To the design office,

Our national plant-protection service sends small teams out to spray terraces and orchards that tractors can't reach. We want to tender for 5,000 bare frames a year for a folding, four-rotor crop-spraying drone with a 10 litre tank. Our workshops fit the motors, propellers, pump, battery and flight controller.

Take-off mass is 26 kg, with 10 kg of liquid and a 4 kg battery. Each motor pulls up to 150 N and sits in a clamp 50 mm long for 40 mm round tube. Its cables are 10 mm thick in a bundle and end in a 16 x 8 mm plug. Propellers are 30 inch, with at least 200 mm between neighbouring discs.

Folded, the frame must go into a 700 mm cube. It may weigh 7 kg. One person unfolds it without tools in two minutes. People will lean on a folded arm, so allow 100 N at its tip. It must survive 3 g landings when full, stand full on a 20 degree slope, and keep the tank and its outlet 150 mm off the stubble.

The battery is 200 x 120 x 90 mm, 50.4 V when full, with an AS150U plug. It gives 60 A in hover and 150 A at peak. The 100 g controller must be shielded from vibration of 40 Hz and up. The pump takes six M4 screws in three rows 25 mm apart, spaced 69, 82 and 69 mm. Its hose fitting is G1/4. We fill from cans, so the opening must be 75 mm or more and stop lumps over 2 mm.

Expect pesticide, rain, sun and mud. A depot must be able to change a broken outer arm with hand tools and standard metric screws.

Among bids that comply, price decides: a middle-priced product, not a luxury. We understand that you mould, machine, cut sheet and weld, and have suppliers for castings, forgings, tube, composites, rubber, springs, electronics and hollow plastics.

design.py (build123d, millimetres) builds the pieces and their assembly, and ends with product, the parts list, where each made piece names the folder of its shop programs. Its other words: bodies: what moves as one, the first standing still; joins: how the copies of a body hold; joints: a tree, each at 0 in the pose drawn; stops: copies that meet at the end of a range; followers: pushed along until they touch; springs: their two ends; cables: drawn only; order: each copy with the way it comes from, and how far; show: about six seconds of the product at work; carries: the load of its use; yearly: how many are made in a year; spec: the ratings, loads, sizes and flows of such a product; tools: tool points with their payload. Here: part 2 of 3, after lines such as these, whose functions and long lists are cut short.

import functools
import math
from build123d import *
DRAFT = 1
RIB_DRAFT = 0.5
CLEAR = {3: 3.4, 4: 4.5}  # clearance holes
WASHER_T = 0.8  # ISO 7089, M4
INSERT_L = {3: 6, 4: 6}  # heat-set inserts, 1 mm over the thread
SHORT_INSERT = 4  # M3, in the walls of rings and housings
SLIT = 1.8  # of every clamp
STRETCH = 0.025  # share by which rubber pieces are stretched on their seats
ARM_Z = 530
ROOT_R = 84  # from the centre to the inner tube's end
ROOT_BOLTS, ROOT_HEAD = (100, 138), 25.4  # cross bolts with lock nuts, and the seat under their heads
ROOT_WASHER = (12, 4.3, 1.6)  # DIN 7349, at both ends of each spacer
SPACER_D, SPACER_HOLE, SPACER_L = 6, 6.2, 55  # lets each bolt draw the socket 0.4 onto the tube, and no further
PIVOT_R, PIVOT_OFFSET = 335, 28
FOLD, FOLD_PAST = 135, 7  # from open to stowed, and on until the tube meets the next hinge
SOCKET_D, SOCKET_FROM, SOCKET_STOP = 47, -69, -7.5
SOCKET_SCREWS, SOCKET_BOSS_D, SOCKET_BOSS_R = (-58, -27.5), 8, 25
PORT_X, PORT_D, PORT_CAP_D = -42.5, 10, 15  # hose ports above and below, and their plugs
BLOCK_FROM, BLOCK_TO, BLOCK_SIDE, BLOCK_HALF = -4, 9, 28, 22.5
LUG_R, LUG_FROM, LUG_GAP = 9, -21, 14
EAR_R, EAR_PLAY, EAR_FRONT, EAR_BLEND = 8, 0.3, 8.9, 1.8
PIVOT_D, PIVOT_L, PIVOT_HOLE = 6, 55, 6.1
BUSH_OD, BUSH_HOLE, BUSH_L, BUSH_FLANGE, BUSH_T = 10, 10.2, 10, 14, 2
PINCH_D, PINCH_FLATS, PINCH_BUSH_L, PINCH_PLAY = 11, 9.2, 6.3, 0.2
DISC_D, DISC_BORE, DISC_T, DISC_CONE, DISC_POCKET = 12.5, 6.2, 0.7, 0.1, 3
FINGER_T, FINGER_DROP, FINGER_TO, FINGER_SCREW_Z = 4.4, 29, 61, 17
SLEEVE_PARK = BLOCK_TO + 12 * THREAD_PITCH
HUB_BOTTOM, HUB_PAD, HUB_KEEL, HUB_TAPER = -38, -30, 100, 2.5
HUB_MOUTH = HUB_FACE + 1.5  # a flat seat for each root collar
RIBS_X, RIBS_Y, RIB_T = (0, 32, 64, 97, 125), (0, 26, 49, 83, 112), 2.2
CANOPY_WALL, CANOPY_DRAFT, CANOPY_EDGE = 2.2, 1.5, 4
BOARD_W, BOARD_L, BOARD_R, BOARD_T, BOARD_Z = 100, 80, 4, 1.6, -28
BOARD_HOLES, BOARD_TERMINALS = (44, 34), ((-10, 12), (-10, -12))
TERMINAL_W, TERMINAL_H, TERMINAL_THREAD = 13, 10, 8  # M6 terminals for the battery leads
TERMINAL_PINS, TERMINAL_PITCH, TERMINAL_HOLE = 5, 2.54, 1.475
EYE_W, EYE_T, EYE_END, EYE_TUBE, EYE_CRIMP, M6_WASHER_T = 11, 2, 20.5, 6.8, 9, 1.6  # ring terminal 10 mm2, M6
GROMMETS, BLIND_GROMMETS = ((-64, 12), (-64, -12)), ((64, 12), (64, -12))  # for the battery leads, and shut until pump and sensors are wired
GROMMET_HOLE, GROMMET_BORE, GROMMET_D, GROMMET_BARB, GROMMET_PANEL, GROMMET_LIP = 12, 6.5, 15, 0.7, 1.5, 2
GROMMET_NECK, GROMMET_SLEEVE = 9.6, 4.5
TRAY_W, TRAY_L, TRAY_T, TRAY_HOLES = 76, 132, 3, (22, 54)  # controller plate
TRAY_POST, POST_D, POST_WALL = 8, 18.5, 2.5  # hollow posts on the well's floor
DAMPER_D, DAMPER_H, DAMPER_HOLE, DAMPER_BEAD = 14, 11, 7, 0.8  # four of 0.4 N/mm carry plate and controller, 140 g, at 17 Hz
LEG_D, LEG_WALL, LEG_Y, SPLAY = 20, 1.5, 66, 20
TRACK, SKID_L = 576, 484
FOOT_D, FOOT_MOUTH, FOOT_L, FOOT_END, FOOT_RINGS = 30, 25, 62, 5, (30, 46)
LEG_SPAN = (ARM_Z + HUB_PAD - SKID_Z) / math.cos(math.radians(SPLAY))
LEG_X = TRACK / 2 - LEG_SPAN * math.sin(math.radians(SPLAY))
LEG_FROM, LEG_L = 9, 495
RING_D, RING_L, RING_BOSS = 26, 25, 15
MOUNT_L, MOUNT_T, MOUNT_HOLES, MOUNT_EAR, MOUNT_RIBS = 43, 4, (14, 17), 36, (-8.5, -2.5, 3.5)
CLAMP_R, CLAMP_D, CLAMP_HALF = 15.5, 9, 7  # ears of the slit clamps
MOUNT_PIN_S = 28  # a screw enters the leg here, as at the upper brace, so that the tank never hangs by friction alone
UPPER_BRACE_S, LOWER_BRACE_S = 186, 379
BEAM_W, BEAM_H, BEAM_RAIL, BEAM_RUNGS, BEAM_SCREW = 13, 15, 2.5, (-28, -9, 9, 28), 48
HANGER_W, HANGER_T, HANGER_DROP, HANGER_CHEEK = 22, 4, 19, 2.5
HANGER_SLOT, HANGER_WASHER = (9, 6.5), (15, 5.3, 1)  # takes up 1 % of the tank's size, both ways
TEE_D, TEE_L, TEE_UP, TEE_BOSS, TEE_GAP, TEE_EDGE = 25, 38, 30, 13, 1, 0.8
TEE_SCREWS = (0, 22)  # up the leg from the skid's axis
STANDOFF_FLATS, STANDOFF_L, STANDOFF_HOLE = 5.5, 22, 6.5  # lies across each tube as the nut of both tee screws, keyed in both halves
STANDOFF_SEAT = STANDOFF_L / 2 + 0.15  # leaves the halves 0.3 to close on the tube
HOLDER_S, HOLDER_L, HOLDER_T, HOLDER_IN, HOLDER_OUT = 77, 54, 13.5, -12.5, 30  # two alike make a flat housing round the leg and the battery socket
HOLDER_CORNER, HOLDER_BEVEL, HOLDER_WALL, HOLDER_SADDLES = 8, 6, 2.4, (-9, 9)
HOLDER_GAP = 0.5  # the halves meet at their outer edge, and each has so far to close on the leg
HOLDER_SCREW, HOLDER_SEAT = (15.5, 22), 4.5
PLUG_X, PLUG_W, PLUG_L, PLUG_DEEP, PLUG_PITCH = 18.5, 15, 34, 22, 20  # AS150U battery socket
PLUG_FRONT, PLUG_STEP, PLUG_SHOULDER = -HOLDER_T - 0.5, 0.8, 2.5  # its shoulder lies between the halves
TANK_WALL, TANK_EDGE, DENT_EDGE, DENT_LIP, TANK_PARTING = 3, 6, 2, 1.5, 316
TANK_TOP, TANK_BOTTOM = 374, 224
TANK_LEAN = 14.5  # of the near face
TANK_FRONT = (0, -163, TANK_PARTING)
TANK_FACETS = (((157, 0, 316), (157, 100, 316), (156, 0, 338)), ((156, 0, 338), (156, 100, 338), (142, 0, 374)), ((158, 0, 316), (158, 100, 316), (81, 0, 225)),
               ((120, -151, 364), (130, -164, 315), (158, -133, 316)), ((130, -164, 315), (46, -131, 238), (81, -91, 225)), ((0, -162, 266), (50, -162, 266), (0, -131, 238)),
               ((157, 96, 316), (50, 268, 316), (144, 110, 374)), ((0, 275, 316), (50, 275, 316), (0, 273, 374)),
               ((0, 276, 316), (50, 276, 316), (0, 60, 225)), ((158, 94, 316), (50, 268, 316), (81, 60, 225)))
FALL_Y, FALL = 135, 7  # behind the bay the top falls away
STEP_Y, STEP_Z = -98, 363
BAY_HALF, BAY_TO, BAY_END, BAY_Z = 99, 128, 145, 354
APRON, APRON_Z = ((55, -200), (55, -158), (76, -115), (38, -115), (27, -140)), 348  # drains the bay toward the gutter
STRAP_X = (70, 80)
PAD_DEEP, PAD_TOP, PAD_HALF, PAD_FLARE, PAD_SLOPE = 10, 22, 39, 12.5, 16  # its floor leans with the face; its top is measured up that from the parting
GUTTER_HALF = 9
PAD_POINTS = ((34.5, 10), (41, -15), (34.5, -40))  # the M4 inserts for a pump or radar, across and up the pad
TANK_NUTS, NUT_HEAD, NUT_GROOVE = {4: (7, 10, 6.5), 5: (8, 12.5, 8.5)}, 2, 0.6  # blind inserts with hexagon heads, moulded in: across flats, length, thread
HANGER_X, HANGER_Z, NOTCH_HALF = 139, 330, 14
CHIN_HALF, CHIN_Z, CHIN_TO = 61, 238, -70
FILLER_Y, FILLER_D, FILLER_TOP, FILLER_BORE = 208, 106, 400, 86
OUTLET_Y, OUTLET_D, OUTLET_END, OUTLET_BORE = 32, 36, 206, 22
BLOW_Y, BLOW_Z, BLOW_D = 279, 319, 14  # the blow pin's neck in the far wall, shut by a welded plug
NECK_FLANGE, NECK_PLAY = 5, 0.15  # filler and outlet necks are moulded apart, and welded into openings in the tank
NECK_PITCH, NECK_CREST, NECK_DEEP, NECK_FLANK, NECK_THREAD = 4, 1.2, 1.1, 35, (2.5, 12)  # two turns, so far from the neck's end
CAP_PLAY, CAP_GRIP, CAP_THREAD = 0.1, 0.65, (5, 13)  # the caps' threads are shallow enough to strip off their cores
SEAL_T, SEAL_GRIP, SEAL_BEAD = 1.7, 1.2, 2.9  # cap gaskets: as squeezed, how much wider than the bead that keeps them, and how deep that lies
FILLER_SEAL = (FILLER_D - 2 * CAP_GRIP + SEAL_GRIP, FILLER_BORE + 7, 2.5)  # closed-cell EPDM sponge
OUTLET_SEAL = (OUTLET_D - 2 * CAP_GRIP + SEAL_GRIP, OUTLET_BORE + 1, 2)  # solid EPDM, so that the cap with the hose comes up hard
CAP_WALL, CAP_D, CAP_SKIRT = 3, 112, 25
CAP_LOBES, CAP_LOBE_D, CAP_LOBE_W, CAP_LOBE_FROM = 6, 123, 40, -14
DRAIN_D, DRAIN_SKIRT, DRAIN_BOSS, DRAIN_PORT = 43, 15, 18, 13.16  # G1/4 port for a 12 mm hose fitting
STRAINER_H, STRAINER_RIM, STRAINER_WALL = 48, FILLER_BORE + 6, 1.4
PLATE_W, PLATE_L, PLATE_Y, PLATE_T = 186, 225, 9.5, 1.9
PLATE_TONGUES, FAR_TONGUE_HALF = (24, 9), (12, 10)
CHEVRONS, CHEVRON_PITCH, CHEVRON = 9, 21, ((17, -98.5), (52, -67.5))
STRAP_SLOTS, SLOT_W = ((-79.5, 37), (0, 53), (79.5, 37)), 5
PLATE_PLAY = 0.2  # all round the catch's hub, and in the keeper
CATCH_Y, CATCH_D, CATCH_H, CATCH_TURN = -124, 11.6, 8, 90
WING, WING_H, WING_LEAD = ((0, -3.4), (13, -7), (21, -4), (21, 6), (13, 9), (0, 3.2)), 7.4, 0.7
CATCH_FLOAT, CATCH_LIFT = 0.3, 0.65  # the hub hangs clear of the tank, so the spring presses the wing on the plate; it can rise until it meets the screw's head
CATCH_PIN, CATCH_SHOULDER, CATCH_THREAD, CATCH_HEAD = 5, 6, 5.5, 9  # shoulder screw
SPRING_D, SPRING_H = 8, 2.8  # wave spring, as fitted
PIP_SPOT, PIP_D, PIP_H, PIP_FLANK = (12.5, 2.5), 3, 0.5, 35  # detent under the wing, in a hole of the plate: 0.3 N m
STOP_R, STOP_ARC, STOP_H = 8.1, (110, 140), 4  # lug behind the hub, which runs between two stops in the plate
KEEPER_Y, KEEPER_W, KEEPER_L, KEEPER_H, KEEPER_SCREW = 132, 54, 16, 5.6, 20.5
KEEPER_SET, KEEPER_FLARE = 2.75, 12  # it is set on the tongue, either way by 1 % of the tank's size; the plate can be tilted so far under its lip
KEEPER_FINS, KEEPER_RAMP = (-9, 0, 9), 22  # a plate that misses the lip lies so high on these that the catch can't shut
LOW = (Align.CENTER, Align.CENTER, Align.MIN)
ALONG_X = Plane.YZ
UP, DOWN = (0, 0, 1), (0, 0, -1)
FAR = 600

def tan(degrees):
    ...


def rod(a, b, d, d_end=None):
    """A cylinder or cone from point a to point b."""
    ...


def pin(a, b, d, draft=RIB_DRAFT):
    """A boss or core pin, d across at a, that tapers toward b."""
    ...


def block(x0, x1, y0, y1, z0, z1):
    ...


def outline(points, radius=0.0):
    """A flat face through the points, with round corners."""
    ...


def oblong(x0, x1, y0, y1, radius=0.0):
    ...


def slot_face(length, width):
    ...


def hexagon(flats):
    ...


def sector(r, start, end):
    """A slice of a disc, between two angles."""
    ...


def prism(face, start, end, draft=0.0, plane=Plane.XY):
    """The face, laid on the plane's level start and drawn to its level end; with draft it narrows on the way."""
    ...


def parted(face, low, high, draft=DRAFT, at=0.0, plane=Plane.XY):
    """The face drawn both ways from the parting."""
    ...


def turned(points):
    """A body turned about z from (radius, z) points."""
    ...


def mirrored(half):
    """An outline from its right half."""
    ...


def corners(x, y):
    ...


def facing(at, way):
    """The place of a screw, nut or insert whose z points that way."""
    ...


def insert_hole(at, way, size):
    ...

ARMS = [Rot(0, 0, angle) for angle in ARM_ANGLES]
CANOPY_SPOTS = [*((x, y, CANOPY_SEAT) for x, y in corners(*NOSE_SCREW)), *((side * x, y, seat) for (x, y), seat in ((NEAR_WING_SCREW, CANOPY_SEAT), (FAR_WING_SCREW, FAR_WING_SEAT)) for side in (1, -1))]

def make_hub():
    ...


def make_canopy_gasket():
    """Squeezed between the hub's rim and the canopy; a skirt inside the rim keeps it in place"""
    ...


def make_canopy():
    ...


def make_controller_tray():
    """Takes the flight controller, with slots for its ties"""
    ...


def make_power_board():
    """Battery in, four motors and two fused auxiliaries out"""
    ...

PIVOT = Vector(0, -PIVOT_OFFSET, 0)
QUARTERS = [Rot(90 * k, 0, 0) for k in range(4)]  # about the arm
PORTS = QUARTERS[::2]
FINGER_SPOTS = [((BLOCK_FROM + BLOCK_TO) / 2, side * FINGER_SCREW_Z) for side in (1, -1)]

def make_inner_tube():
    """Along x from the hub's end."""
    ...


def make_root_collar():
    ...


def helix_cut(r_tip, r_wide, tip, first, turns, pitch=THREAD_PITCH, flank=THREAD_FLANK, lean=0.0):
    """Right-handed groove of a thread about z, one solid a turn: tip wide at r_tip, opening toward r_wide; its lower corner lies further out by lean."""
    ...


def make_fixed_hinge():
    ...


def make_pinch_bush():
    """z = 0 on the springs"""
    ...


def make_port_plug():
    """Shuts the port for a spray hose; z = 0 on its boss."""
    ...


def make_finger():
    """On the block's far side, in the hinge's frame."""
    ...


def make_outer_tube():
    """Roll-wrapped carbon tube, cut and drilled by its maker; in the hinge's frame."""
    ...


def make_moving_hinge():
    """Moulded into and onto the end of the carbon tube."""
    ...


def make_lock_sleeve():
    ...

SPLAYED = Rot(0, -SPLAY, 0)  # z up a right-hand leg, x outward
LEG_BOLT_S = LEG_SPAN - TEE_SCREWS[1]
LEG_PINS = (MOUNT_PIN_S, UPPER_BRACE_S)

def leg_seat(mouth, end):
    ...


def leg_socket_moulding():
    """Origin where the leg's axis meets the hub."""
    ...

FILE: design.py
@functools.cache
def make_leg_socket():
    with BuildPart() as socket:
        add(leg_socket_moulding())
        add(rod((0, 0, -MOUNT_PIN_S), (RING_D, 0, -MOUNT_PIN_S), 4).moved(SPLAYED), mode=Mode.SUBTRACT)
        add([rod((x, y, 0), (x, y, -MOUNT_T - 1), CLEAR[4]) for x, y in corners(*MOUNT_HOLES)], mode=Mode.SUBTRACT)
    return socket.part


def make_leg():
    """Down -z from the hub's pad."""
    with BuildPart() as leg:
        with BuildSketch(Plane.XY.offset(-LEG_FROM)):
            Circle(LEG_D / 2)
            Circle(LEG_D / 2 - LEG_WALL, mode=Mode.SUBTRACT)
        extrude(amount=-LEG_L)
        add(rod((-LEG_D, 0, -LEG_BOLT_S), (LEG_D, 0, -LEG_BOLT_S), STANDOFF_HOLE), mode=Mode.SUBTRACT)
        add([rod((0, 0, -s), (LEG_D, 0, -s), CLEAR[3]) for s in LEG_PINS], mode=Mode.SUBTRACT)
    return leg.part


def make_skid():
    with BuildPart() as skid:
        with BuildSketch(Plane.XZ):
            Circle(LEG_D / 2)
            Circle(LEG_D / 2 - LEG_WALL, mode=Mode.SUBTRACT)
        extrude(amount=SKID_L / 2, both=True)
        add([rod((-LEG_D, y, 0), (LEG_D, y, 0), STANDOFF_HOLE) for y in (LEG_Y, -LEG_Y)], mode=Mode.SUBTRACT)
    return skid.part


def make_foot():
    """Along z from its mouth."""
    r, bore, side = FOOT_D / 2, LEG_D * (1 - STRETCH) / 2, []
    for z in FOOT_RINGS:
        side += [(r, z - 0.8), (r - 0.6, z - 0.4), (r - 0.6, z + 0.4), (r, z + 0.8)]
    with BuildPart() as foot:
        with BuildSketch(Plane.XZ) as section:
            Polygon((LEG_D / 2 + 0.6, 0), (FOOT_MOUTH / 2, 0), *side, (r, FOOT_L), (0, FOOT_L), (0, FOOT_L - FOOT_END), (bore, FOOT_L - FOOT_END), (bore, 1), align=None)
            fillet(section.vertices().group_by(Axis.Y)[-1].sort_by(Axis.X)[-1], 5)
        revolve(axis=Axis.Z)
    return foot.part


def make_tee_half():
    """Origin on the skid's axis; two alike make a tee."""
    with BuildPart() as half:
        r, edge, end = TEE_D / 2, TEE_EDGE, TEE_L / 2 + 0.1
        add(turned(((0, -end), (r - edge, -end), (r, edge - end), (r, end - edge), (r - edge, end), (0, end))).moved(Plane.XZ.location * Rot(0, 0, 180)))
        add(turned(((0, 0), (r - 0.1, 0), (r - 0.1, TEE_UP + 0.1 - edge), (r - 0.1 - edge, TEE_UP + 0.1), (0, TEE_UP + 0.1))).moved(Rot(0, 0, 180)))
        add([pin((0, 0, z), (TEE_BOSS, 0, z), 8.5, 2) for z in TEE_SCREWS])
        add(prism(oblong(-TEE_L / 2, TEE_L / 2, -TEE_D, TEE_UP), TEE_GAP / 2, TEE_D, DRAFT, ALONG_X), mode=Mode.INTERSECT)
        add(rod((0, -TEE_L, 0), (0, TEE_L, 0), LEG_D), mode=Mode.SUBTRACT)
        add(rod((0, 0, LEG_D / 2 + 1.5), (0, 0, TEE_L), LEG_D), mode=Mode.SUBTRACT)
        add([rod((0, 0, z), (TEE_D, 0, z), CLEAR[3]) for z in TEE_SCREWS], mode=Mode.SUBTRACT)
        add([prism(hexagon(STANDOFF_FLATS + 0.1), 0, STANDOFF_SEAT, plane=ALONG_X).moved(Pos(0, 0, z)) for z in TEE_SCREWS], mode=Mode.SUBTRACT)
    return half.part


def brace_slits():
    return [prism(oblong(-SLIT / 2 - 0.1, SLIT / 2 + 0.1, *sorted((side * (BEAM_SCREW - 8), side * LEG_Y))), -RING_L / 2, RING_L / 2, 0.6) for side in (1, -1)]


def brace_pins(hangers, end):
    """The cores along x for the clamp screws and, beside the hangers, for the inserts."""
    pins = [rod((-BEAM_W / 2, y, 0), (end, y, 0), CLEAR[3]) for y in (BEAM_SCREW, -BEAM_SCREW)]
    return pins + [rod((LEG_D / 2 - 1, y, 0), (end, y, 0), 4) for y in (LEG_Y, -LEG_Y) if hangers]


def brace(hangers):
    """A ladder beam between two slit rings; z along the legs."""
    top, inner = BEAM_H / 2, BEAM_W / 2 - BEAM_RAIL
    with BuildPart() as beam:
        add(prism(oblong(-BEAM_W / 2, BEAM_W / 2, -LEG_Y, LEG_Y), top, -top, RIB_DRAFT))
        for y in (LEG_Y, -LEG_Y):
            add([pin((0, y, top), (0, y, end), RING_D, DRAFT) for end in (RING_L / 2, -RING_L / 2)])
            if hangers:
                add(hanger().moved(Pos(0, y, 0)))
                pad = prism(outline(((y - 5, top), (y - 4.5, -2), (y - 2.5, -4.5), (y + 2.5, -4.5), (y + 4.5, -2), (y + 5, top))), LEG_D / 2, RING_D, plane=ALONG_X)
                add(pad.split(Plane((RING_BOSS, 0, 0), z_dir=(1, 0, -tan(0.7))), Keep.BOTTOM))
        ends = (6 - BEAM_SCREW, *BEAM_RUNGS, BEAM_SCREW - 6)
        add([prism(oblong(-inner, inner, a + 1, b - 1, 1), -top, top, RIB_DRAFT) for a, b in zip(ends, ends[1:])], mode=Mode.SUBTRACT)
        add([leg_seat(side * RING_L / 2, 0).moved(Pos(0, y, 0)) for side, y in corners(1, LEG_Y)], mode=Mode.SUBTRACT)
        add(brace_slits(), mode=Mode.SUBTRACT)
        add(brace_pins(hangers, RING_D), mode=Mode.SUBTRACT)
    return beam.part


def hanger_spot():
    """Where the tank stands on a hanger, in the brace's frame."""
    ring = (SPLAYED * Pos(0, 0, -UPPER_BRACE_S)).position + (LEG_X, 0, ARM_Z + HUB_PAD)
    return SPLAYED.inverse() * Pos(HANGER_X - ring.X, 0, HANGER_Z - ring.Z)


def hanger():
    """A level shelf with a slot and two cheeks, that reaches from a ring under the tank."""
    level, reach = hanger_spot(), -hanger_spot().position.X
    side = outline(((-10, 0), (-7, -HANGER_T - 3), (10, 1 - HANGER_DROP), (35, 1 - HANGER_DROP), (35, 0)))
    shelf = prism(side, -FAR, FAR, plane=Plane.XZ).moved(level) & prism(oblong(-reach - 15, -5, -HANGER_W / 2, HANGER_W / 2), 40, -30, RIB_DRAFT)
    room = prism(oblong(-reach - 20, -9, HANGER_CHEEK - HANGER_W / 2, HANGER_W / 2 - HANGER_CHEEK), -30, 40, RIB_DRAFT) & block(-FAR, FAR, -FAR, FAR, -FAR, -HANGER_T).moved(level)
    slot = slot_face(*HANGER_SLOT).moved(Pos((level * Pos(0, 0, -HANGER_T / 2)).position.X, 0))
    return shelf.cut(room, prism(slot, -30, 40))


def make_lower_brace():
    return brace(False)


def make_upper_brace():
    return brace(True)


def plug_face(grow=0.0):
    return oblong(PLUG_X - PLUG_W / 2 - grow, PLUG_X + PLUG_W / 2 + grow, -PLUG_L / 2 - grow, PLUG_L / 2 + grow, 2.5 + grow)


def holder_block(inset=0.0):
    """Flat faced, with cut corners on the socket's side and a bevel on the leg's."""
    inner, outer, end, corner = HOLDER_IN + inset, HOLDER_OUT - inset, HOLDER_L / 2 - inset, HOLDER_CORNER - 0.6 * inset
    face = outline(((inner, -end), (outer - corner, -end), (outer, corner - end), (outer, end - corner), (outer - corner, end), (inner, end)), 1.5)
    bevel = Plane((HOLDER_IN, HOLDER_BEVEL - HOLDER_T, 0), z_dir=(1, 1, 0)).offset(inset)
    return prism(face, 0, HOLDER_T - inset, DRAFT, Plane.XZ).split(bevel, Keep.TOP)


def make_socket_holder():
    """The half on the leg's -y side: a window for the battery socket, a screw's seat at one end of it and an insert at the other."""
    (x, z), t = HOLDER_SCREW, HOLDER_WALL
    with BuildPart() as half:
        add(holder_block())
        chamfer(half.faces().sort_by(Axis.Y)[0].edges(), 0.8)
        # Cored out beside the socket, between saddles for the leg
        saddles = [prism(oblong(-FAR, FAR, s - RIB_T / 2, s + RIB_T / 2), HOLDER_T, -1, RIB_DRAFT, Plane.XZ) for s in HOLDER_SADDLES]
        add(holder_block(t).cut(prism(oblong(PLUG_X - PLUG_W / 2 - t, FAR, -FAR, FAR), HOLDER_T, -1, RIB_DRAFT, Plane.XZ), *saddles), mode=Mode.SUBTRACT)
        heel, ledge = x + 4.5, PLUG_L / 2 + t
        corner = ((heel, ledge), (HOLDER_OUT - t - 1, ledge), (heel + 1.4, HOLDER_L / 2 - t), (heel, HOLDER_L / 2 - t))
        add([prism(outline([(a, side * b) for a, b in corner], 0.6), 0, HOLDER_T - t, DRAFT, Plane.XZ) for side in (1, -1)], mode=Mode.SUBTRACT)
        split(bisect_by=Plane((HOLDER_OUT - t, 0, 0), z_dir=(HOLDER_GAP, HOLDER_IN - HOLDER_OUT, 0)), keep=Keep.TOP)
        add(rod((0, 0, -HOLDER_L), (0, 0, HOLDER_L), LEG_D), mode=Mode.SUBTRACT)
        add(prism(plug_face(0.1), HOLDER_T, 0, -RIB_DRAFT, Plane.XZ), mode=Mode.SUBTRACT)
        add(prism(oblong(0, PLUG_X + PLUG_W / 2 + PLUG_STEP + 0.1, -PLUG_L / 2 - PLUG_STEP - 0.1, PLUG_L / 2 + PLUG_STEP + 0.1, 3), PLUG_SHOULDER + 0.1, -1, -DRAFT, Plane.XZ), mode=Mode.SUBTRACT)
        add([rod((x, 0, z), (x, -HOLDER_T, z), CLEAR[3]), pin((x, -HOLDER_SEAT, z), (x, -HOLDER_T, z), 6, -DRAFT)], mode=Mode.SUBTRACT)
        add([insert_hole((x, 0, -z), (0, -1, 0), 3), pin((x, -INSERT_L[3], -z), (x, t - HOLDER_T, -z), 3.8)], mode=Mode.SUBTRACT)
    return half.part


def make_battery_socket():
    """AS150U anti-spark socket, in the holder's frame."""
    front = PLUG_FRONT
    with BuildPart() as socket:
        add(prism(plug_face(), -front, -front - PLUG_DEEP, plane=Plane.XZ))
        add(prism(plug_face(PLUG_STEP), -PLUG_SHOULDER, PLUG_SHOULDER, plane=Plane.XZ))
        add(prism(plug_face(-1.2), -front, -front - 10, plane=Plane.XZ), mode=Mode.SUBTRACT)
        for z in (PLUG_PITCH / 2, -PLUG_PITCH / 2):
            add(rod((PLUG_X, front + 11, z), (PLUG_X, front + 2, z), 7))
            add(rod((PLUG_X, front + 9, z), (PLUG_X, front, z), 4.5), mode=Mode.SUBTRACT)
    return socket.part


# ---------------------------------------------------------------- Tank
NEAR_FACE = Plane(TANK_FRONT, x_dir=(1, 0, 0), z_dir=(0, -1, tan(TANK_LEAN)))
FAR_TOP = Plane((0, FILLER_Y, TANK_TOP - (FILLER_Y - FALL_Y) * tan(FALL)), x_dir=(1, 0, 0), z_dir=(0, tan(FALL), 1))
PAD_PLANE = NEAR_FACE.offset(-PAD_DEEP)

HANGER_NUTS = [facing((x, y, HANGER_Z), DOWN) for x in (HANGER_X, -HANGER_X) for y in (LEG_Y, -LEG_Y)]
KEEPER_SPOTS = [(KEEPER_SCREW, KEEPER_Y), (-KEEPER_SCREW, KEEPER_Y)]
PLATE_NUTS = [Pos(x, y, BAY_Z) for x, y in ((0, CATCH_Y), *KEEPER_SPOTS)]
PAD_NUTS = [PAD_PLANE.location * Pos(side * x, y) * Rot(0, 0, 90) for x, y in PAD_POINTS for side in (1, -1)]
TANK_INSERTS = [*((place, 5) for place in HANGER_NUTS), *((place, 4) for place in PLATE_NUTS + PAD_NUTS)]
FILLER = Pos(0, FILLER_Y, FILLER_TOP) * Rot(0, 0, 90)  # z out of each neck, from its end
OUTLET = Pos(0, OUTLET_Y, OUTLET_END) * Rot(180, 0, 0)
BLOW = facing((0, BLOW_Y, BLOW_Z), (0, 1, 0))
FILLER_FOOT, OUTLET_FOOT = Plane(FILLER.inverse() * FAR_TOP.location), Plane.XY.offset(OUTLET_END - TANK_BOTTOM)  # the tank's face, seen from each neck
OPENINGS = [(neck, d - 2 * (NECK_DEEP - NECK_PLAY), foot) for neck, d, foot in ((FILLER, FILLER_D, FILLER_FOOT), (OUTLET, OUTLET_D, OUTLET_FOOT))]


def swollen(solid, by):
    """The solid grown all round, with round edges."""
    return solid.offset_3d(None, by, kind=Kind.ARC)


def tank_core():
    """The faceted body, less its edge radius."""
    middle = Vector(0, 0, TANK_PARTING)
    solid = block(-FAR, FAR, -FAR, FAR, TANK_BOTTOM + TANK_EDGE, TANK_TOP - TANK_EDGE)
    planes = [(face.origin, face.z_dir) for face in (NEAR_FACE, FAR_TOP)]
    for facet in TANK_FACETS:
        for side in (1, -1) if facet[0][0] else (1,):
            a, b, c = (Vector(side * x, y, z) for x, y, z in facet)
            out = (b - a).cross(c - a).normalized()
            planes.append((a, out if out.dot(a - middle) > 0 else -out))
    for point, out in planes:
        solid = solid.split(Plane(point - out * TANK_EDGE, z_dir=out), Keep.BOTTOM)
    return solid


def pad_recess():
    """The pad, open at its foot, and the gutter that runs into it from the apron, on one floor."""
    foot, top, gutter = -100, PAD_TOP - DENT_EDGE, GUTTER_HALF - DENT_EDGE
    half = ((PAD_HALF + (PAD_TOP - foot) * tan(PAD_FLARE) - DENT_EDGE, foot), (PAD_HALF - DENT_EDGE, top), (gutter, top), (gutter, top + 40))
    return prism(outline(mirrored(half)), DENT_EDGE, 30, -PAD_SLOPE, PAD_PLANE)


def notches(reach, floor, end, slope):
    """Four notches in the flanks, beside the legs."""
    half = NOTCH_HALF - DENT_EDGE
    return [prism(oblong(*sorted((side * (HANGER_X - reach + DENT_EDGE), side * 200)), y - half, y + half), floor, end, slope) for side, y in corners(1, LEG_Y)]


def hanger_notches():
    return notches(12, HANGER_Z - DENT_EDGE, TANK_BOTTOM, -2)


def tank_dents():
    """All that is pressed into the body, less the radius of its inside corners."""
    edge, over, slope = DENT_EDGE, TANK_TOP + 20, -5
    yield prism(outline(mirrored(APRON)), APRON_Z + edge, over + 2, slope)
    step = outline(((STEP_Y - edge - 4, STEP_Z + edge), (STEP_Y - edge + 6, over), (-200, over), (-200, STEP_Z + edge - 4)))
    yield prism(step, -200, 200, plane=ALONG_X)
    bay = ((BAY_HALF - edge, -200), (BAY_HALF - edge, BAY_TO - edge), (39 - edge, BAY_TO - edge), (32 - edge, BAY_END - edge))
    yield prism(outline(mirrored(bay)), BAY_Z + edge, over, slope)
    yield pad_recess()
    yield prism(oblong(edge - CHIN_HALF, CHIN_HALF - edge, -200, CHIN_TO), CHIN_Z - edge, TANK_BOTTOM - 20, slope)
    for side in (1, -1):
        groove = sorted(side * x for x in (STRAP_X[0] - 7 + edge, STRAP_X[1] + 7 - edge))
        yield prism(oblong(*groove, PLATE_Y - 100, PLATE_Y + 100), BAY_Z - 4 + edge, over + 3, slope)  # lets the battery straps pass under the plate
    yield from notches(6, STEP_Z + edge - 1, over, slope)
    yield from hanger_notches()


def capsule(r, deep):
    """A pin down from z = 0, with a round end."""
    with BuildPart() as part:
        with BuildSketch(Plane.XZ):
            with BuildLine():
                Polyline((0, -deep), (0, 0), (r, 0), (r, r - deep))
                RadiusArc((r, r - deep), (0, -deep), r)
            make_face()
        revolve(axis=Axis.Z)
    return part.part


@functools.cache
def tank_nut_blank(d):
    """The outside of a blind insert: a hexagon head, a groove that the tank's wall fills, and a domed end; z = 0 on its face."""
    flats, length, thread = TANK_NUTS[d]
    with BuildPart() as blank:
        add(capsule(flats / 2 - 0.1, length))
        add(prism(hexagon(flats), 0, -NUT_HEAD))
        add(flat_ring(2 * flats, flats - 2 * NUT_GROOVE, 1.5).moved(Pos(0, 0, -NUT_HEAD - 1.5)), mode=Mode.SUBTRACT)
    return blank.part


@functools.cache
def tank_body(wall=0):
    """The tank as it is blown, or with a wall the room in it."""
    with BuildPart() as body:
        add(swollen(tank_core(), TANK_EDGE - wall))
        for dent in tank_dents():
            add(swollen(dent, DENT_EDGE + wall), mode=Mode.SUBTRACT)
            fillet(body.edges(Select.NEW), DENT_LIP)
        add(rod((0, 0, 0), (0, 0, -2 * BLOW_D), BLOW_D - 2 * wall).moved(BLOW))
        fillet(body.edges(Select.NEW), 0.5 + wall)
        for place, d in TANK_INSERTS:
            flats, length, thread = TANK_NUTS[d]
            add((capsule(flats / 2 - 0.2 + wall, length + wall) if wall else tank_nut_blank(d)).moved(place), mode=Mode.SUBTRACT)
    return body.part


def make_tank():
    with BuildPart() as tank:
        add(tank_body())
        add(tank_body(TANK_WALL), mode=Mode.SUBTRACT)
        add([rod((0, 0, 0), foot.origin - (0, 0, 12), d).moved(neck) for neck, d, foot in OPENINGS], mode=Mode.SUBTRACT)
    return tank.part


def make_blow_plug():
    """Spin-welded into the blow neck by its hexagon socket; z = 0 on that neck"""
    r = BLOW_D / 2 - TANK_WALL - 0.05
    with BuildPart() as plug:
        add(turned(((0, 2), (BLOW_D / 2 - 0.2, 2), (BLOW_D / 2, 0), (r, 0), (r - 0.05, -2.5), (r - 0.5, -3), (0, -3))))
        add(prism(hexagon(4), 2, -1, DRAFT), mode=Mode.SUBTRACT)
    return plug.part


def neck_core(d, bore, foot):
    """The room in a neck, up to the lip that carries the gasket."""
    end = foot.origin.Z - 12
    return pin((0, 0, -TANK_WALL), (0, 0, end), d - 2 * (NECK_DEEP + TANK_WALL), -0.6).fuse(rod((0, 0, 0), (0, 0, -TANK_WALL), bore))


def tank_neck(d, bore, foot):
    """A threaded neck, z = 0 on its end; its flange is welded on the tank, and its spigot ends flush inside."""
    (near, far), crest, root = NECK_THREAD, d / 2, d / 2 - NECK_DEEP
    ramp, rim = NECK_DEEP * tan(NECK_FLANK), root + NECK_FLANGE
    with BuildPart() as neck:
        add(turned(((0, 0), (root - 0.5, 0), (root, -0.5), (root, -near), (crest, -near - ramp), (crest, ramp - far), (root, -far), (root, foot.origin.Z - 12), (0, foot.origin.Z - 12))).moved(Rot(0, 0, 37)))
        for groove in helix_cut(root + 0.05, crest + 0.3, NECK_PITCH - NECK_CREST - 2 * (NECK_DEEP - 0.05) * tan(NECK_FLANK), -4 * NECK_PITCH, 4, NECK_PITCH, NECK_FLANK):
            add(groove, mode=Mode.SUBTRACT)
        split(bisect_by=foot.offset(-TANK_WALL), keep=Keep.TOP)
        add(turned(((0, 0), (rim, 0), (rim, 2), (root - 2, 3.5), (0, 3.5))).moved(foot.location))
        add(neck_core(d, bore, foot), mode=Mode.SUBTRACT)
    return neck.part


def make_filler_neck():
    return tank_neck(FILLER_D, FILLER_BORE, FILLER_FOOT)


def make_outlet_neck():
    return tank_neck(OUTLET_D, OUTLET_BORE, OUTLET_FOOT)


def cap_core(d, skirt):
    """The room in a cap: a bead keeps the gasket, and the thread lies drawn up against the neck's. Its root and crest have draft too."""
    (near, far), bore, tip = CAP_THREAD, d / 2 + CAP_PLAY, d / 2 - CAP_GRIP
    ramp, slack = (CAP_PLAY + CAP_GRIP) * tan(NECK_FLANK), NECK_PITCH - 2 * NECK_CREST - 2 * CAP_GRIP * tan(NECK_FLANK)
    wall = ((bore + 0.05, 0), (bore + 0.15, -near), (tip - 0.05, -near - ramp), (tip + 0.1, ramp - far), (bore + 0.2, -far), (bore + 0.5, 0.6 - skirt), (bore + 1.1, -skirt))
    with BuildPart() as core:
        add(turned(((0, 0), *wall, (0, -skirt))).moved(Rot(0, 0, 37)))
        for groove in helix_cut(bore, tip - 0.3, NECK_PITCH - NECK_CREST - 2 * ramp, slack / 2 - SEAL_T - 3.5 * NECK_PITCH, 3, NECK_PITCH, NECK_FLANK, 0.1):
            add(groove)
        add(turned(((bore + 0.4, 0.5 - SEAL_BEAD), (tip, -SEAL_BEAD), (bore + 0.4, -1 - SEAL_BEAD))), mode=Mode.SUBTRACT)
    return core.part


def make_filler_cap():
    """z = 0 on the gasket."""
    top = CAP_WALL
    with BuildPart() as cap:
        skirt = turned(((0, -CAP_SKIRT), (CAP_D / 2 - 0.2, -CAP_SKIRT), (CAP_D / 2, CAP_LOBE_FROM), (CAP_D / 2 - 0.3, top - 1.5), (CAP_D / 2 - 1.8, top), (0, top)))
        add(skirt)
        band = lambda d: pin((0, 0, CAP_LOBE_FROM), (0, 0, top), d, DRAFT)
        lobe = prism(oblong(40, FAR, -CAP_LOBE_W / 2, CAP_LOBE_W / 2), CAP_LOBE_FROM, top - 0.5, 2) & band(CAP_LOBE_D)
        hollow = prism(oblong(40, FAR, 2.3 - CAP_LOBE_W / 2, CAP_LOBE_W / 2 - 2.3), CAP_LOBE_FROM, 0, 2) & band(CAP_LOBE_D - 4.4)
        for turn in range(CAP_LOBES):
            add(lobe.moved(Rot(0, 0, turn * 360 / CAP_LOBES)))
            add(hollow.moved(Rot(0, 0, turn * 360 / CAP_LOBES)).cut(pin((0, 0, CAP_LOBE_FROM), (0, 0, 1), CAP_D, -DRAFT)), mode=Mode.SUBTRACT)
            grip = Rot(0, 0, (turn + 0.5) * 360 / CAP_LOBES)
            add(prism(oblong(32, 48, -7, 7, 3), top - 1, top + 5, 10).moved(grip))
            add(prism(oblong(34.5, 45.5, -4.5, 4.5, 2), -1, top + 2.5, 10).moved(grip), mode=Mode.SUBTRACT)
        add(pin((0, 0, top - 1), (0, 0, top + 4), 30, 10))
        add(pin((0, 0, -1), (0, 0, top + 2), 25, 10), mode=Mode.SUBTRACT)
        add(cap_core(FILLER_D, CAP_SKIRT), mode=Mode.SUBTRACT)
        with BuildSketch(Plane.XY.offset(top)):  # vent
            Circle(1.5)
            with PolarLocations(5, 4):
                Circle(1)
        extrude(amount=5, mode=Mode.SUBTRACT)
    return cap.part


def make_vent_valve():
    """Silicone umbrella valve: lets air in as the tank empties; z = 0 under its seat"""
    with BuildPart() as valve:
        add(turned(((0, -1.5), (3, -1.5), (8, -0.5), (8, 0), (1.5, 0), (1.5, 2), (2.2, 2), (1.2, 3.2), (0, 3.2))))
    return valve.part


def flat_ring(outer, inner, thickness):
    with BuildPart() as ring:
        with BuildSketch():
            Circle(outer / 2)
            Circle(inner / 2, mode=Mode.SUBTRACT)
        extrude(amount=thickness)
    return ring.part


def make_filler_gasket():
    return flat_ring(*FILLER_SEAL)


def make_outlet_gasket():
    return flat_ring(*OUTLET_SEAL)


def make_strainer():
    """Hangs by its rim in the filler neck"""
    mouth, foot, t = FILLER_BORE / 2 - 0.4, FILLER_BORE / 2 - 6, STRAINER_WALL
    with BuildPart() as strainer:
        add(turned(((0, -STRAINER_H), (foot, -STRAINER_H), (mouth, 0), (STRAINER_RIM / 2, 0), (STRAINER_RIM / 2, t), (mouth - t, t), (foot - t, t - STRAINER_H), (0, t - STRAINER_H))))
        with BuildSketch(Plane.XY.offset(-STRAINER_H)):
            for radius, count in ((12, 12), (26, 30)):
                with PolarLocations(radius, count):
                    SlotOverall(11, 1.5)
        extrude(amount=t, mode=Mode.SUBTRACT)
    return strainer.part


@functools.cache
def outlet_cap_moulding():
    """z = 0 on the gasket."""
    outer = DRAIN_D / 2
    with BuildPart() as cap:
        add(turned(((DRAIN_PORT / 2 - 1, 0), (DRAIN_PORT / 2, -DRAIN_SKIRT), (outer, -DRAIN_SKIRT), (outer - 0.4, CAP_WALL - 1), (outer - 1.4, CAP_WALL),
                    (DRAIN_BOSS / 2 + 0.2, CAP_WALL), (DRAIN_BOSS / 2, CAP_WALL + 6), (DRAIN_PORT / 2 - 1.15, CAP_WALL + 6))))
        add(cap_core(OUTLET_D, DRAIN_SKIRT), mode=Mode.SUBTRACT)
        flute = rod((outer + 1.2, 0, 2 - DRAIN_SKIRT), (outer + 1, 0, CAP_WALL + 1), 3.8, 4.4)
        add([flute.moved(Rot(0, 0, 10 + k * 20)) for k in range(18)], mode=Mode.SUBTRACT)
    return cap.part


def make_outlet_cap():
    with BuildPart() as cap:
        add(outlet_cap_moulding())
        add(rod((0, 0, -1), (0, 0, DRAIN_SKIRT), DRAIN_PORT), mode=Mode.SUBTRACT)
    return cap.part


def far_tongue(grow=0.0):
    """Tapered, so that it finds the keeper's middle; in the plate's frame."""
    (root, tip), y, length = FAR_TONGUE_HALF, PLATE_L / 2, PLATE_TONGUES[1]
    return outline(mirrored(((2 * root - tip + grow, y - length), (tip + grow, y + length + 2 * grow))), 1.5)


def plate_outline():
    """A notch in the near tongue fits the catch's hub, and has the stops for its lug."""
    x, y, near, catch = PLATE_W / 2, PLATE_L / 2, PLATE_TONGUES[0], CATCH_Y - PLATE_Y
    r = CATCH_D / 2 + PLATE_PLAY
    with BuildSketch(mode=Mode.PRIVATE) as plan:
        add(outline(mirrored(((27, -y - near), (39, -y), (x, -y), (x, y))), 5))
        add(far_tongue())
        with Locations((0, catch - near / 2)):
            SlotCenterToCenter(near, 2 * r, rotation=90, mode=Mode.SUBTRACT)
        fillet(plan.vertices().group_by(Axis.Y)[0].sort_by_distance((0, catch))[:2], 2.5)
        add(sector(STOP_R + PLATE_PLAY, STOP_ARC[0] - CATCH_TURN, STOP_ARC[1]).moved(Pos(0, catch)), mode=Mode.SUBTRACT)
    return plan.sketch.face()


PIP_HOLE, PIP_HOLE_SPOT = PIP_D + 0.2, (PIP_SPOT[0], PIP_SPOT[1] + CATCH_Y - PLATE_Y)


def plate_slots():
    """Ends of the drain slots, set in chevrons, and of the strap slots."""
    (x0, y0), (x1, y1) = CHEVRON
    for side in (1, -1):
        for k in range(CHEVRONS):
            yield (side * x0, y0 + k * CHEVRON_PITCH), (side * x1, y1 + k * CHEVRON_PITCH)
        for x in STRAP_X:
            for y, length in STRAP_SLOTS:
                yield (side * x, y - (length - SLOT_W) / 2), (side * x, y + (length - SLOT_W) / 2)


def make_battery_plate():
    with BuildPart() as plate:
        with BuildSketch():
            add(plate_outline())
            for a, b in plate_slots():
                SlotCenterPoint((Vector(a) + Vector(b)) / 2, b, SLOT_W, mode=Mode.SUBTRACT)
            with Locations(PIP_HOLE_SPOT):
                Circle(PIP_HOLE / 2, mode=Mode.SUBTRACT)
        extrude(amount=PLATE_T)
    return plate.part


def make_catch():
    """Turns on a screw in the tank; its wing rides up onto the plate's near tongue, and clicks in. z = 0 on the tank."""
    widest, wing = PLATE_T + WING_LEAD, outline(WING, 2.5)
    with BuildPart() as catch:
        add([prism(wing, widest, WING_H, DRAFT), prism(wing, widest, PLATE_T, 60)])
        add(prism(outline(((7.5, -3.2), (13.2, -4.8), (18.8, -2.6), (18.8, 4.6), (13.2, 6.7), (7.5, 4.2)), 1.5), WING_H + 1, PLATE_T + 3, DRAFT), mode=Mode.SUBTRACT)
        add([pin((0, 0, widest), (0, 0, end), CATCH_D) for end in (CATCH_FLOAT, CATCH_H)])
        add(parted(sector(STOP_R, *STOP_ARC), CATCH_FLOAT, STOP_H, RIB_DRAFT, widest))
        add(pin((*PIP_SPOT, PLATE_T), (*PIP_SPOT, PLATE_T - PIP_H), PIP_D, 90 - PIP_FLANK))
        for d, floor in ((CATCH_PIN, 0), (SPRING_D, CATCH_SHOULDER - SPRING_H), (CATCH_HEAD, CATCH_SHOULDER - CATCH_LIFT)):
            add(rod((0, 0, floor), (0, 0, CATCH_H), d + 0.2), mode=Mode.SUBTRACT)
    return catch.part


def make_keeper():
    """The plate's far tongue slides in between two cheeks, until its tip wedges under the flared lip"""
    tip, end = PLATE_Y + PLATE_L / 2 + PLATE_TONGUES[1] - KEEPER_Y, KEEPER_L / 2
    ramp = prism(outline(((-end, 0), (0.2 - end, KEEPER_H), (tip, KEEPER_RAMP), (tip + 2, KEEPER_RAMP), (end - 0.2, KEEPER_H), (end, 0))), -FAR, FAR, plane=ALONG_X)
    lip = outline(((-KEEPER_L, -1), (-KEEPER_L, PLATE_T + (tip + KEEPER_L) * tan(KEEPER_FLARE)), (tip, PLATE_T), (end, PLATE_T), (end, -1)))
    with BuildPart() as keeper:
        add(prism(oblong(-KEEPER_W / 2, KEEPER_W / 2, -end, end, 3), 0, KEEPER_H, DRAFT))
        add([prism(oblong(x - RIB_T / 2, x + RIB_T / 2, -KEEPER_L, KEEPER_L), KEEPER_H, KEEPER_RAMP + 1, DRAFT) & ramp for x in KEEPER_FINS])
        add(prism(far_tongue(PLATE_PLAY), 0, KEEPER_H, DRAFT).moved(Pos(0, PLATE_Y - KEEPER_Y)) & prism(lip, -FAR, FAR, plane=ALONG_X), mode=Mode.SUBTRACT)
        with BuildSketch():
            with Locations((KEEPER_SCREW, 0), (-KEEPER_SCREW, 0)):
                SlotCenterToCenter(2 * KEEPER_SET, CLEAR[4], rotation=90)
        extrude(amount=KEEPER_H, mode=Mode.SUBTRACT)
    return keeper.part


# ---------------------------------------------------------------- Standard parts
def screw(d, length, head_d, head_h, key, button=False):
    """ISO 4762, or as a button ISO 7380."""
    with BuildPart() as part:
        with BuildSketch(Plane.XZ):
            with BuildLine():
                rim = (head_d / 2, 0.15 * head_h if button else 0.9 * head_h)
                top = (0.62 * key if button else 0.45 * head_d, head_h)
                Polyline(top, (0, head_h), (0, -length), (0.38 * d, -length), (d / 2, 0.12 * d - length), (d / 2, 0), (head_d / 2, 0), rim)
                SagittaArc(top, rim, 0.12 * head_h) if button else Line(top, rim)
            make_face()
        revolve(axis=Axis.Z)
        with BuildSketch(Plane.XY.offset(head_h)):
            RegularPolygon(key / 2, 6, major_radius=False)
        extrude(amount=-0.55 * head_h, mode=Mode.SUBTRACT)
    return part.part


CAP_HEADS = {3: (5.5, 3, 2.5), 4: (7, 4, 3), 5: (8.5, 5, 4), 6: (10, 6, 5)}  # across, high, key
BUTTON_HEADS = {3: (5.7, 1.65, 2), 4: (7.6, 2.2, 2.5)}
LOCK_NUTS = {3: (5.5, 2.4, 4), 4: (7, 3.2, 5), 6: (10, 5.2, 7)}  # across flats, hexagon's height, height


def cap_screw(d, length):
    return screw(d, length, *CAP_HEADS[d])


def button_screw(d, length):
    return screw(d, length, *BUTTON_HEADS[d], button=True)


def lock_nut(d):
    flats, high, overall = LOCK_NUTS[d]
    with BuildPart() as nut:
        with BuildSketch():
            RegularPolygon(flats / 2, 6, major_radius=False)
        extrude(amount=high)
        add(rod((0, 0, high), (0, 0, overall), 0.94 * flats, 0.8 * flats))
        Cylinder(d / 2, overall, align=LOW, mode=Mode.SUBTRACT)
    return nut.part


def insert(d, length=None):
    end = -(length or INSERT_L[d])
    with BuildPart() as part:
        add(turned(((d / 2, 0), (d / 2 + 0.5, 0), (d / 2 + 0.5, end), (d / 2, end))))
    return part.part


def tank_nut(d):
    with BuildPart() as nut:
        add(tank_nut_blank(d))
        add(rod((0, 0, 0), (0, 0, -TANK_NUTS[d][2] - 1), d), mode=Mode.SUBTRACT)
    return nut.part


def make_spacer():
    with BuildPart() as spacer:
        add(flat_ring(SPACER_D, 4.3, SPACER_L))
        chamfer(spacer.edges().filter_by(GeomType.CIRCLE).group_by(SortBy.RADIUS)[-1], 0.3)
    return spacer.part


def make_washer():
    """ISO 7089, M4."""
    return flat_ring(9, 4.3, WASHER_T)


def make_standoff():
    with BuildPart() as standoff:
        add(prism(hexagon(STANDOFF_FLATS), 0, STANDOFF_L))
        Cylinder(1.5, STANDOFF_L, align=LOW, mode=Mode.SUBTRACT)
    return standoff.part


def make_disc_spring():
    """As fitted; z = 0 under its rim."""
    with BuildPart() as disc:
        add(turned(((DISC_BORE / 2, DISC_CONE), (DISC_D / 2, 0), (DISC_D / 2, DISC_T), (DISC_BORE / 2, DISC_T + DISC_CONE))))
    return disc.part


def make_battery_terminal():
    """A tapped block, with z = 0 on the board. Its square pins, 1.6 over the corners, bite into the plated holes and are drawn round"""
    with BuildPart() as terminal:
        Box(TERMINAL_W, TERMINAL_W, TERMINAL_H, align=LOW)
        with BuildSketch():
            with GridLocations(TERMINAL_PITCH, TERMINAL_PITCH, TERMINAL_PINS, TERMINAL_PINS):
                Circle(TERMINAL_HOLE / 2 + 0.02)
        extrude(amount=-3)
        add(rod((0, 0, TERMINAL_H), (0, 0, TERMINAL_H - TERMINAL_THREAD - 1), 6), mode=Mode.SUBTRACT)
    return terminal.part


def make_ring_terminal():
    """Its palm lies on z = 0; the lead is crimped in along x."""
    barrel = EYE_END - EYE_CRIMP
    with BuildPart() as ring:
        with BuildSketch():
            Circle(EYE_W / 2)
            Rectangle(EYE_W / 2, EYE_W, align=(Align.MIN, Align.CENTER))
            Circle(3.2, mode=Mode.SUBTRACT)
        extrude(amount=EYE_T)
        for x, wide, high, corner in ((EYE_W / 2, EYE_W, EYE_T, 0.4), (barrel, EYE_TUBE, EYE_TUBE, EYE_TUBE / 2 - 0.02)):
            with BuildSketch(ALONG_X.offset(x)):
                with Locations((0, high / 2)):
                    RectangleRounded(wide, high, corner)
        loft()
        add(flat_ring(EYE_TUBE, 4.8, EYE_CRIMP).moved(Pos(barrel, 0, EYE_TUBE / 2) * ALONG_X.location))
    return ring.part


def make_cable_tie():
    """Draws a grommet's sleeve tight on its lead, so that a pull never reaches the board."""
    with BuildPart() as tie:
        add(flat_ring(GROMMET_NECK + 2, GROMMET_NECK - 0.2, 2.5))
        add(block(-2.2, 2.2, GROMMET_NECK / 2 + 0.2, GROMMET_NECK / 2 + 4.5, 0, 4))
    return tie.part


def make_wave_spring():
    return flat_ring(SPRING_D, CATCH_PIN + 0.3, SPRING_H)


def make_catch_screw():
    """Its shoulder seats on the insert, and so sets the spring."""
    with BuildPart() as part:
        add(screw(CATCH_PIN, CATCH_SHOULDER, CATCH_HEAD, CATCH_H - CATCH_SHOULDER, 2.5))
        add(rod((0, 0, -CATCH_SHOULDER), (0, 0, -CATCH_SHOULDER - CATCH_THREAD), 4))
    return part.part


def make_pivot_bush():
    r = PIVOT_D / 2 + 0.02
    with BuildPart() as bush:
        add(turned(((r, BUSH_T), (BUSH_FLANGE / 2 - 0.3, BUSH_T), (BUSH_FLANGE / 2, BUSH_T - 0.3), (BUSH_FLANGE / 2, 0), (BUSH_OD / 2, 0), (BUSH_OD / 2, BUSH_T - BUSH_L + 0.3), (BUSH_OD / 2 - 0.3, BUSH_T - BUSH_L), (r, BUSH_T - BUSH_L))))
    return bush.part


def grommet(blind):
    """z = 0 on the panel's outer face."""
    bore, hole, r, far = GROMMET_BORE / 2, GROMMET_HOLE / 2, GROMMET_D / 2, -GROMMET_PANEL
    with BuildPart() as part:
        add(turned(((bore, GROMMET_LIP), (r - 1, GROMMET_LIP), (r, 1), (r, 0), (hole, 0), (hole, far), (hole + GROMMET_BARB, far), (GROMMET_NECK / 2, far - GROMMET_LIP), (bore, far - GROMMET_LIP))))
        if blind:
            add(rod((0, 0, 0), (0, 0, 1), GROMMET_BORE + 1))
        else:
            add(flat_ring(GROMMET_NECK, GROMMET_BORE, GROMMET_SLEEVE).moved(Pos(0, 0, far - GROMMET_LIP - GROMMET_SLEEVE)))
    return part.part


def make_damper():
    """A hollow ball with a neck and a bead at each end; z = 0 on its post."""
    r, neck, middle, wall = DAMPER_D / 2, DAMPER_HOLE / 2, DAMPER_H / 2, 1.2
    end, bead, seat = middle + TRAY_T + 1.5, neck + DAMPER_BEAD, neck + 1.5
    half = ((seat, middle), (neck, middle), (neck, middle + TRAY_T), (bead, middle + TRAY_T), (neck - 0.5, end), (neck - 1.5, end), (neck - 1.5, middle - wall), (seat - 0.7, middle - wall))
    with BuildPart() as damper:
        with BuildSketch(Plane.XZ):
            with BuildLine():
                for side in (1, -1):
                    Polyline([(x, middle + side * z) for x, z in half])
                for (x, z), belly in ((half[0], r), (half[-1], r - wall)):
                    ThreePointArc((x, middle - z), (belly, middle), (x, middle + z))
            make_face()
        revolve(axis=Axis.Z)
    return damper.part


# ---------------------------------------------------------------- Places
HUB = Pos(0, 0, ARM_Z)
ROOTS = [HUB * arm for arm in ARMS]
HINGES = [root * Pos(PIVOT_R, 0, 0) for root in ROOTS]
FOLDED = [hinge * Pos(PIVOT) * Rot(0, 0, -FOLD) * Pos(-PIVOT) for hinge in HINGES]
SIDES = [Rot(0, 0, 0), Rot(0, 0, 180)]
PADS = [side * Pos(LEG_X, y, ARM_Z + HUB_PAD) for side in SIDES for y in (-LEG_Y, LEG_Y)]  # near right, far right, far left, near left
LEGS = [pad * SPLAYED for pad in PADS]
GEAR = [side * Pos(LEG_X, 0, ARM_Z + HUB_PAD) * SPLAYED for side in SIDES]
UPPER, LOWER, SKIDS = ([gear * Pos(0, 0, -s) for gear in GEAR] for s in (UPPER_BRACE_S, LOWER_BRACE_S, LEG_SPAN))
TEES = [leg * Pos(0, 0, -LEG_SPAN) for leg in LEGS]
HOLDER = LEGS[2] * Pos(0, 0, -HOLDER_S)
HOLDER_HALVES = [HOLDER, HOLDER * Rot(180, 0, 0)]
CLAMPS = [leg * Pos(-CLAMP_R, 0, -MOUNT_EAR) * turn for leg, turn in zip(LEGS, 2 * SIDES)]
BEAM_CLAMPS = [beam * Pos(0, y, 0) for beam in UPPER + LOWER for y in (-BEAM_SCREW, BEAM_SCREW)]
TEE_HALVES = [tee * side for tee in TEES for side in SIDES]
TRAY_Z = TRAY_POST + DAMPER_H
CATCH = Pos(0, CATCH_Y, BAY_Z)
TERMINALS = [HUB * Pos(x, y, BOARD_Z + BOARD_T) for x, y in BOARD_TERMINALS]
EYES = [terminal * Pos(0, 0, TERMINAL_H) * Rot(0, 0, 180) for terminal in TERMINALS]
RING_PINS = [leg * facing((RING_BOSS, 0, -s), (1, 0, 0)) for s in LEG_PINS for leg in LEGS]
PINCH_Z = EAR_PLAY - LUG_GAP - PINCH_BUSH_L
DISC_PAIR = 2 * DISC_T + DISC_CONE

DISCS = [facing(PIVOT + (0, 0, PINCH_Z - DISC_PAIR), way) * Pos(0, 0, z) for way, z in ((UP, DISC_T), (UP, 0), (DOWN, 0), (DOWN, DISC_T))]

if __name__ == "__main__":
    inner, collar, plug, finger, bush, pinch_bush = make_inner_tube(), make_root_collar(), make_port_plug(), make_finger(), make_pivot_bush(), make_pinch_bush()
    leg, skid, foot, tee, upper, lower, holder = make_leg(), make_skid(), make_foot(), make_tee_half(), make_upper_brace(), make_lower_brace(), make_socket_holder()
    open_grommet, blind_grommet, tie, damper = grommet(False), grommet(True), make_cable_tie(), make_damper()
    spacer, root_washer, washer, standoff, short_insert = make_spacer(), flat_ring(*ROOT_WASHER), make_washer(), make_standoff(), insert(3, SHORT_INSERT)
    disc, terminal, eye, m6_washer, hanger_washer = make_disc_spring(), make_battery_terminal(), make_ring_terminal(), flat_ring(12, 6.4, M6_WASHER_T), flat_ring(*HANGER_WASHER)
    m3_insert, m4_insert, m4_blind, m5_blind, m3_nut, m4_nut, m6_nut = insert(3), insert(4), tank_nut(4), tank_nut(5), lock_nut(3), lock_nut(4), lock_nut(6)
    m3x8, m3x20, m4x10, m4x65, m5x12, m6x10, m6x55 = cap_screw(3, 8), cap_screw(3, 20), cap_screw(4, 10), cap_screw(4, 65), cap_screw(5, 12), cap_screw(6, 10), cap_screw(PIVOT_D, PIVOT_L)
    b3x8, b3x10, b3x18, b4x12, m3x10 = button_screw(3, 8), button_screw(3, 10), button_screw(3, 18), button_screw(4, 12), cap_screw(3, 10)
    assembly = Compound(children=[
        HUB * make_hub(),  # Hub-1
        HUB * make_canopy_gasket(),  # Canopy gasket-1
        HUB * make_canopy(),  # Canopy-1
        *[HUB * Pos(spot) * m3_insert for spot in CANOPY_SPOTS],  # Canopy insert
        *[HUB * Pos(x, y, seat + CANOPY_WALL) * m3x8 for x, y, seat in CANOPY_SPOTS],  # Canopy screw
        HUB * Pos(0, 0, BOARD_Z) * make_power_board(),  # Power board-1
        *[HUB * Pos(x, y, BOARD_Z) * m3_insert for x, y in corners(*BOARD_HOLES)],  # Board insert
        *[HUB * Pos(x, y, BOARD_Z + BOARD_T) * m3x8 for x, y in corners(*BOARD_HOLES)],  # Board screw
        *[place * terminal for place in TERMINALS],  # Battery terminal
        *[place * eye for place in EYES],  # Ring terminal
        *[place * Pos(0, 0, EYE_T) * m6_washer for place in EYES],  # Terminal washer
        *[place * Pos(0, 0, EYE_T + M6_WASHER_T) * m6x10 for place in EYES],  # Terminal screw
        *[HUB * facing((x, y, HUB_BOTTOM), DOWN) * open_grommet for x, y in GROMMETS],  # Grommet
        *[HUB * facing((x, y, HUB_BOTTOM), DOWN) * blind_grommet for x, y in BLIND_GROMMETS],  # Blind grommet
        *[HUB * Pos(x, y, HUB_BOTTOM + GROMMET_PANEL + GROMMET_LIP + 0.5) * tie for x, y in GROMMETS],  # Cable tie
        *[HUB * Pos(x, y, TRAY_POST) * damper for x, y in corners(*TRAY_HOLES)],  # Damper
        HUB * Pos(0, 0, TRAY_Z) * make_controller_tray(),  # Controller tray-1
        *[root * Pos(ROOT_R, 0, 0) * inner for root in ROOTS],  # Inner tube
        *[root * Pos(HUB_MOUTH, 0, 0) * ALONG_X.location * collar for root in ROOTS],  # Root collar
        *[root * Pos(r, 0, HUB_PAD) * spacer for root in ROOTS for r in ROOT_BOLTS],  # Root spacer
        *[root * facing((r, 0, z), way) * root_washer for z, way in ((ROOT_HEAD, UP), (HUB_PAD, DOWN)) for root in ROOTS for r in ROOT_BOLTS],  # Root washer
        *[root * Pos(r, 0, ROOT_HEAD + ROOT_WASHER[2]) * m4x65 for root in ROOTS for r in ROOT_BOLTS],  # Root bolt
        *[root * facing((r, 0, HUB_PAD - ROOT_WASHER[2]), DOWN) * m4_nut for root in ROOTS for r in ROOT_BOLTS],  # Root nut
        *[hinge * make_fixed_hinge() for hinge in HINGES],  # Fixed hinge
        *[hinge * turn * Pos(x, 0, SOCKET_BOSS_R) * b3x8 for hinge in HINGES for turn in QUARTERS for x in SOCKET_SCREWS],  # Hinge screw
        *[hinge * turn * Pos(PORT_X, 0, SOCKET_D / 2 + 0.3) * plug for hinge in HINGES for turn in PORTS],  # Port plug
        *[hinge * finger for hinge in HINGES],  # Finger
        *[hinge * facing((x, BLOCK_SIDE, z), (0, 1, 0)) * m3_insert for hinge in HINGES for x, z in FINGER_SPOTS],  # Finger insert
        *[hinge * facing((x, BLOCK_SIDE + FINGER_T, z), (0, 1, 0)) * b3x10 for hinge in HINGES for x, z in FINGER_SPOTS],  # Finger screw
        *[hinge * Pos(PIVOT + (0, 0, BLOCK_HALF)) * bush for hinge in HINGES],  # Pivot bush
        *[hinge * Pos(PIVOT + (0, 0, PINCH_Z)) * pinch_bush for hinge in HINGES],  # Pinch bush
        *[hinge * place * disc for hinge in HINGES for place in DISCS],  # Disc spring
        *[hinge * Pos(PIVOT + (0, 0, BLOCK_HALF + BUSH_T)) * m6x55 for hinge in HINGES],  # Pivot screw
        *[hinge * facing(PIVOT + (0, 0, PINCH_Z - 2 * DISC_PAIR), DOWN) * m6_nut for hinge in HINGES],  # Pivot nut
        *[arm * make_moving_hinge() for arm in FOLDED],  # Moving hinge
        *[arm * make_outer_tube() for arm in FOLDED],  # Outer tube
        *[arm * Pos(SLEEVE_PARK, 0, 0) * ALONG_X.location * make_lock_sleeve() for arm in FOLDED],  # Lock sleeve
        *[pad * make_leg_socket() for pad in PADS],  # Leg socket
        *[pad * facing((x, y, 0), DOWN) * m4_insert for pad in PADS for x, y in corners(*MOUNT_HOLES)],  # Socket insert
        *[pad * facing((x, y, -MOUNT_T), DOWN) * m4x10 for pad in PADS for x, y in corners(*MOUNT_HOLES)],  # Socket screw
        *[place * leg for place in LEGS],  # Leg
        *[place * holder for place in HOLDER_HALVES],  # Socket holder
        HOLDER * make_battery_socket(),  # Battery socket-1
        *[place * facing((HOLDER_SCREW[0], -HOLDER_GAP / 2, -HOLDER_SCREW[1]), (0, 1, 0)) * m3_insert for place in HOLDER_HALVES],  # Holder insert
        *[place * facing((HOLDER_SCREW[0], -HOLDER_SEAT, HOLDER_SCREW[1]), (0, -1, 0)) * m3x10 for place in HOLDER_HALVES],  # Holder screw
        *[clamp * facing((0, -CLAMP_HALF, 0), (0, -1, 0)) * m3x20 for clamp in CLAMPS],  # Clamp screw
        *[clamp * facing((0, CLAMP_HALF, 0), (0, 1, 0)) * m3_nut for clamp in CLAMPS],  # Clamp nut
        *[place * upper for place in UPPER],  # Upper brace
        *[place * lower for place in LOWER],  # Lower brace
        *[clamp * facing((BEAM_W / 2, 0, 0), (1, 0, 0)) * b3x18 for clamp in BEAM_CLAMPS],  # Brace screw
        *[clamp * facing((-BEAM_W / 2, 0, 0), (-1, 0, 0)) * m3_nut for clamp in BEAM_CLAMPS],  # Brace nut
        *[place * short_insert for place in RING_PINS],  # Ring insert
        *[place * b3x8 for place in RING_PINS],  # Ring screw
        *[place * Pos(-STANDOFF_SEAT, 0, z) * ALONG_X.location * standoff for place in TEES for z in TEE_SCREWS],  # Standoff
        *[place * tee for place in TEE_HALVES],  # Tee half
        *[place * facing((TEE_BOSS, 0, z), (1, 0, 0)) * b3x8 for place in TEE_HALVES for z in TEE_SCREWS],  # Tee screw
        *[place * skid for place in SKIDS],  # Skid
        *[place * facing((0, end * (SKID_L / 2 + FOOT_END - FOOT_L), 0), (0, end, 0)) * foot for place in SKIDS for end in (-1, 1)],  # Foot
        make_tank(),  # Tank-1
        FILLER * make_filler_neck(),  # Filler neck-1
        OUTLET * make_outlet_neck(),  # Outlet neck-1
        BLOW * make_blow_plug(),  # Blow plug-1
        *[place * m5_blind for place in HANGER_NUTS],  # Hanger insert
        *[place * Pos(0, 0, HANGER_T) * hanger_washer for place in HANGER_NUTS],  # Hanger washer
        *[place * Pos(0, 0, HANGER_T + HANGER_WASHER[2]) * m5x12 for place in HANGER_NUTS],  # Hanger screw
        *[place * m4_blind for place in PLATE_NUTS],  # Plate insert
        *[place * m4_blind for place in PAD_NUTS],  # Pad insert
        FILLER * make_strainer(),  # Strainer-1
        FILLER * Pos(0, 0, SEAL_T - FILLER_SEAL[2]) * make_filler_gasket(),  # Filler gasket-1
        FILLER * Pos(0, 0, SEAL_T) * make_filler_cap(),  # Filler cap-1
        FILLER * Pos(0, 0, SEAL_T + CAP_WALL + 2) * make_vent_valve(),  # Vent valve-1
        OUTLET * Pos(0, 0, SEAL_T - OUTLET_SEAL[2]) * make_outlet_gasket(),  # Outlet gasket-1
        OUTLET * Pos(0, 0, SEAL_T) * make_outlet_cap(),  # Outlet cap-1
        Pos(0, PLATE_Y, BAY_Z) * make_battery_plate(),  # Battery plate-1
        Pos(0, KEEPER_Y, BAY_Z) * make_keeper(),  # Keeper-1
        *[Pos(x, y, BAY_Z + KEEPER_H) * washer for x, y in KEEPER_SPOTS],  # Keeper washer
        *[Pos(x, y, BAY_Z + KEEPER_H + WASHER_T) * b4x12 for x, y in KEEPER_SPOTS],  # Keeper screw
        CATCH * make_catch(),  # Catch-1
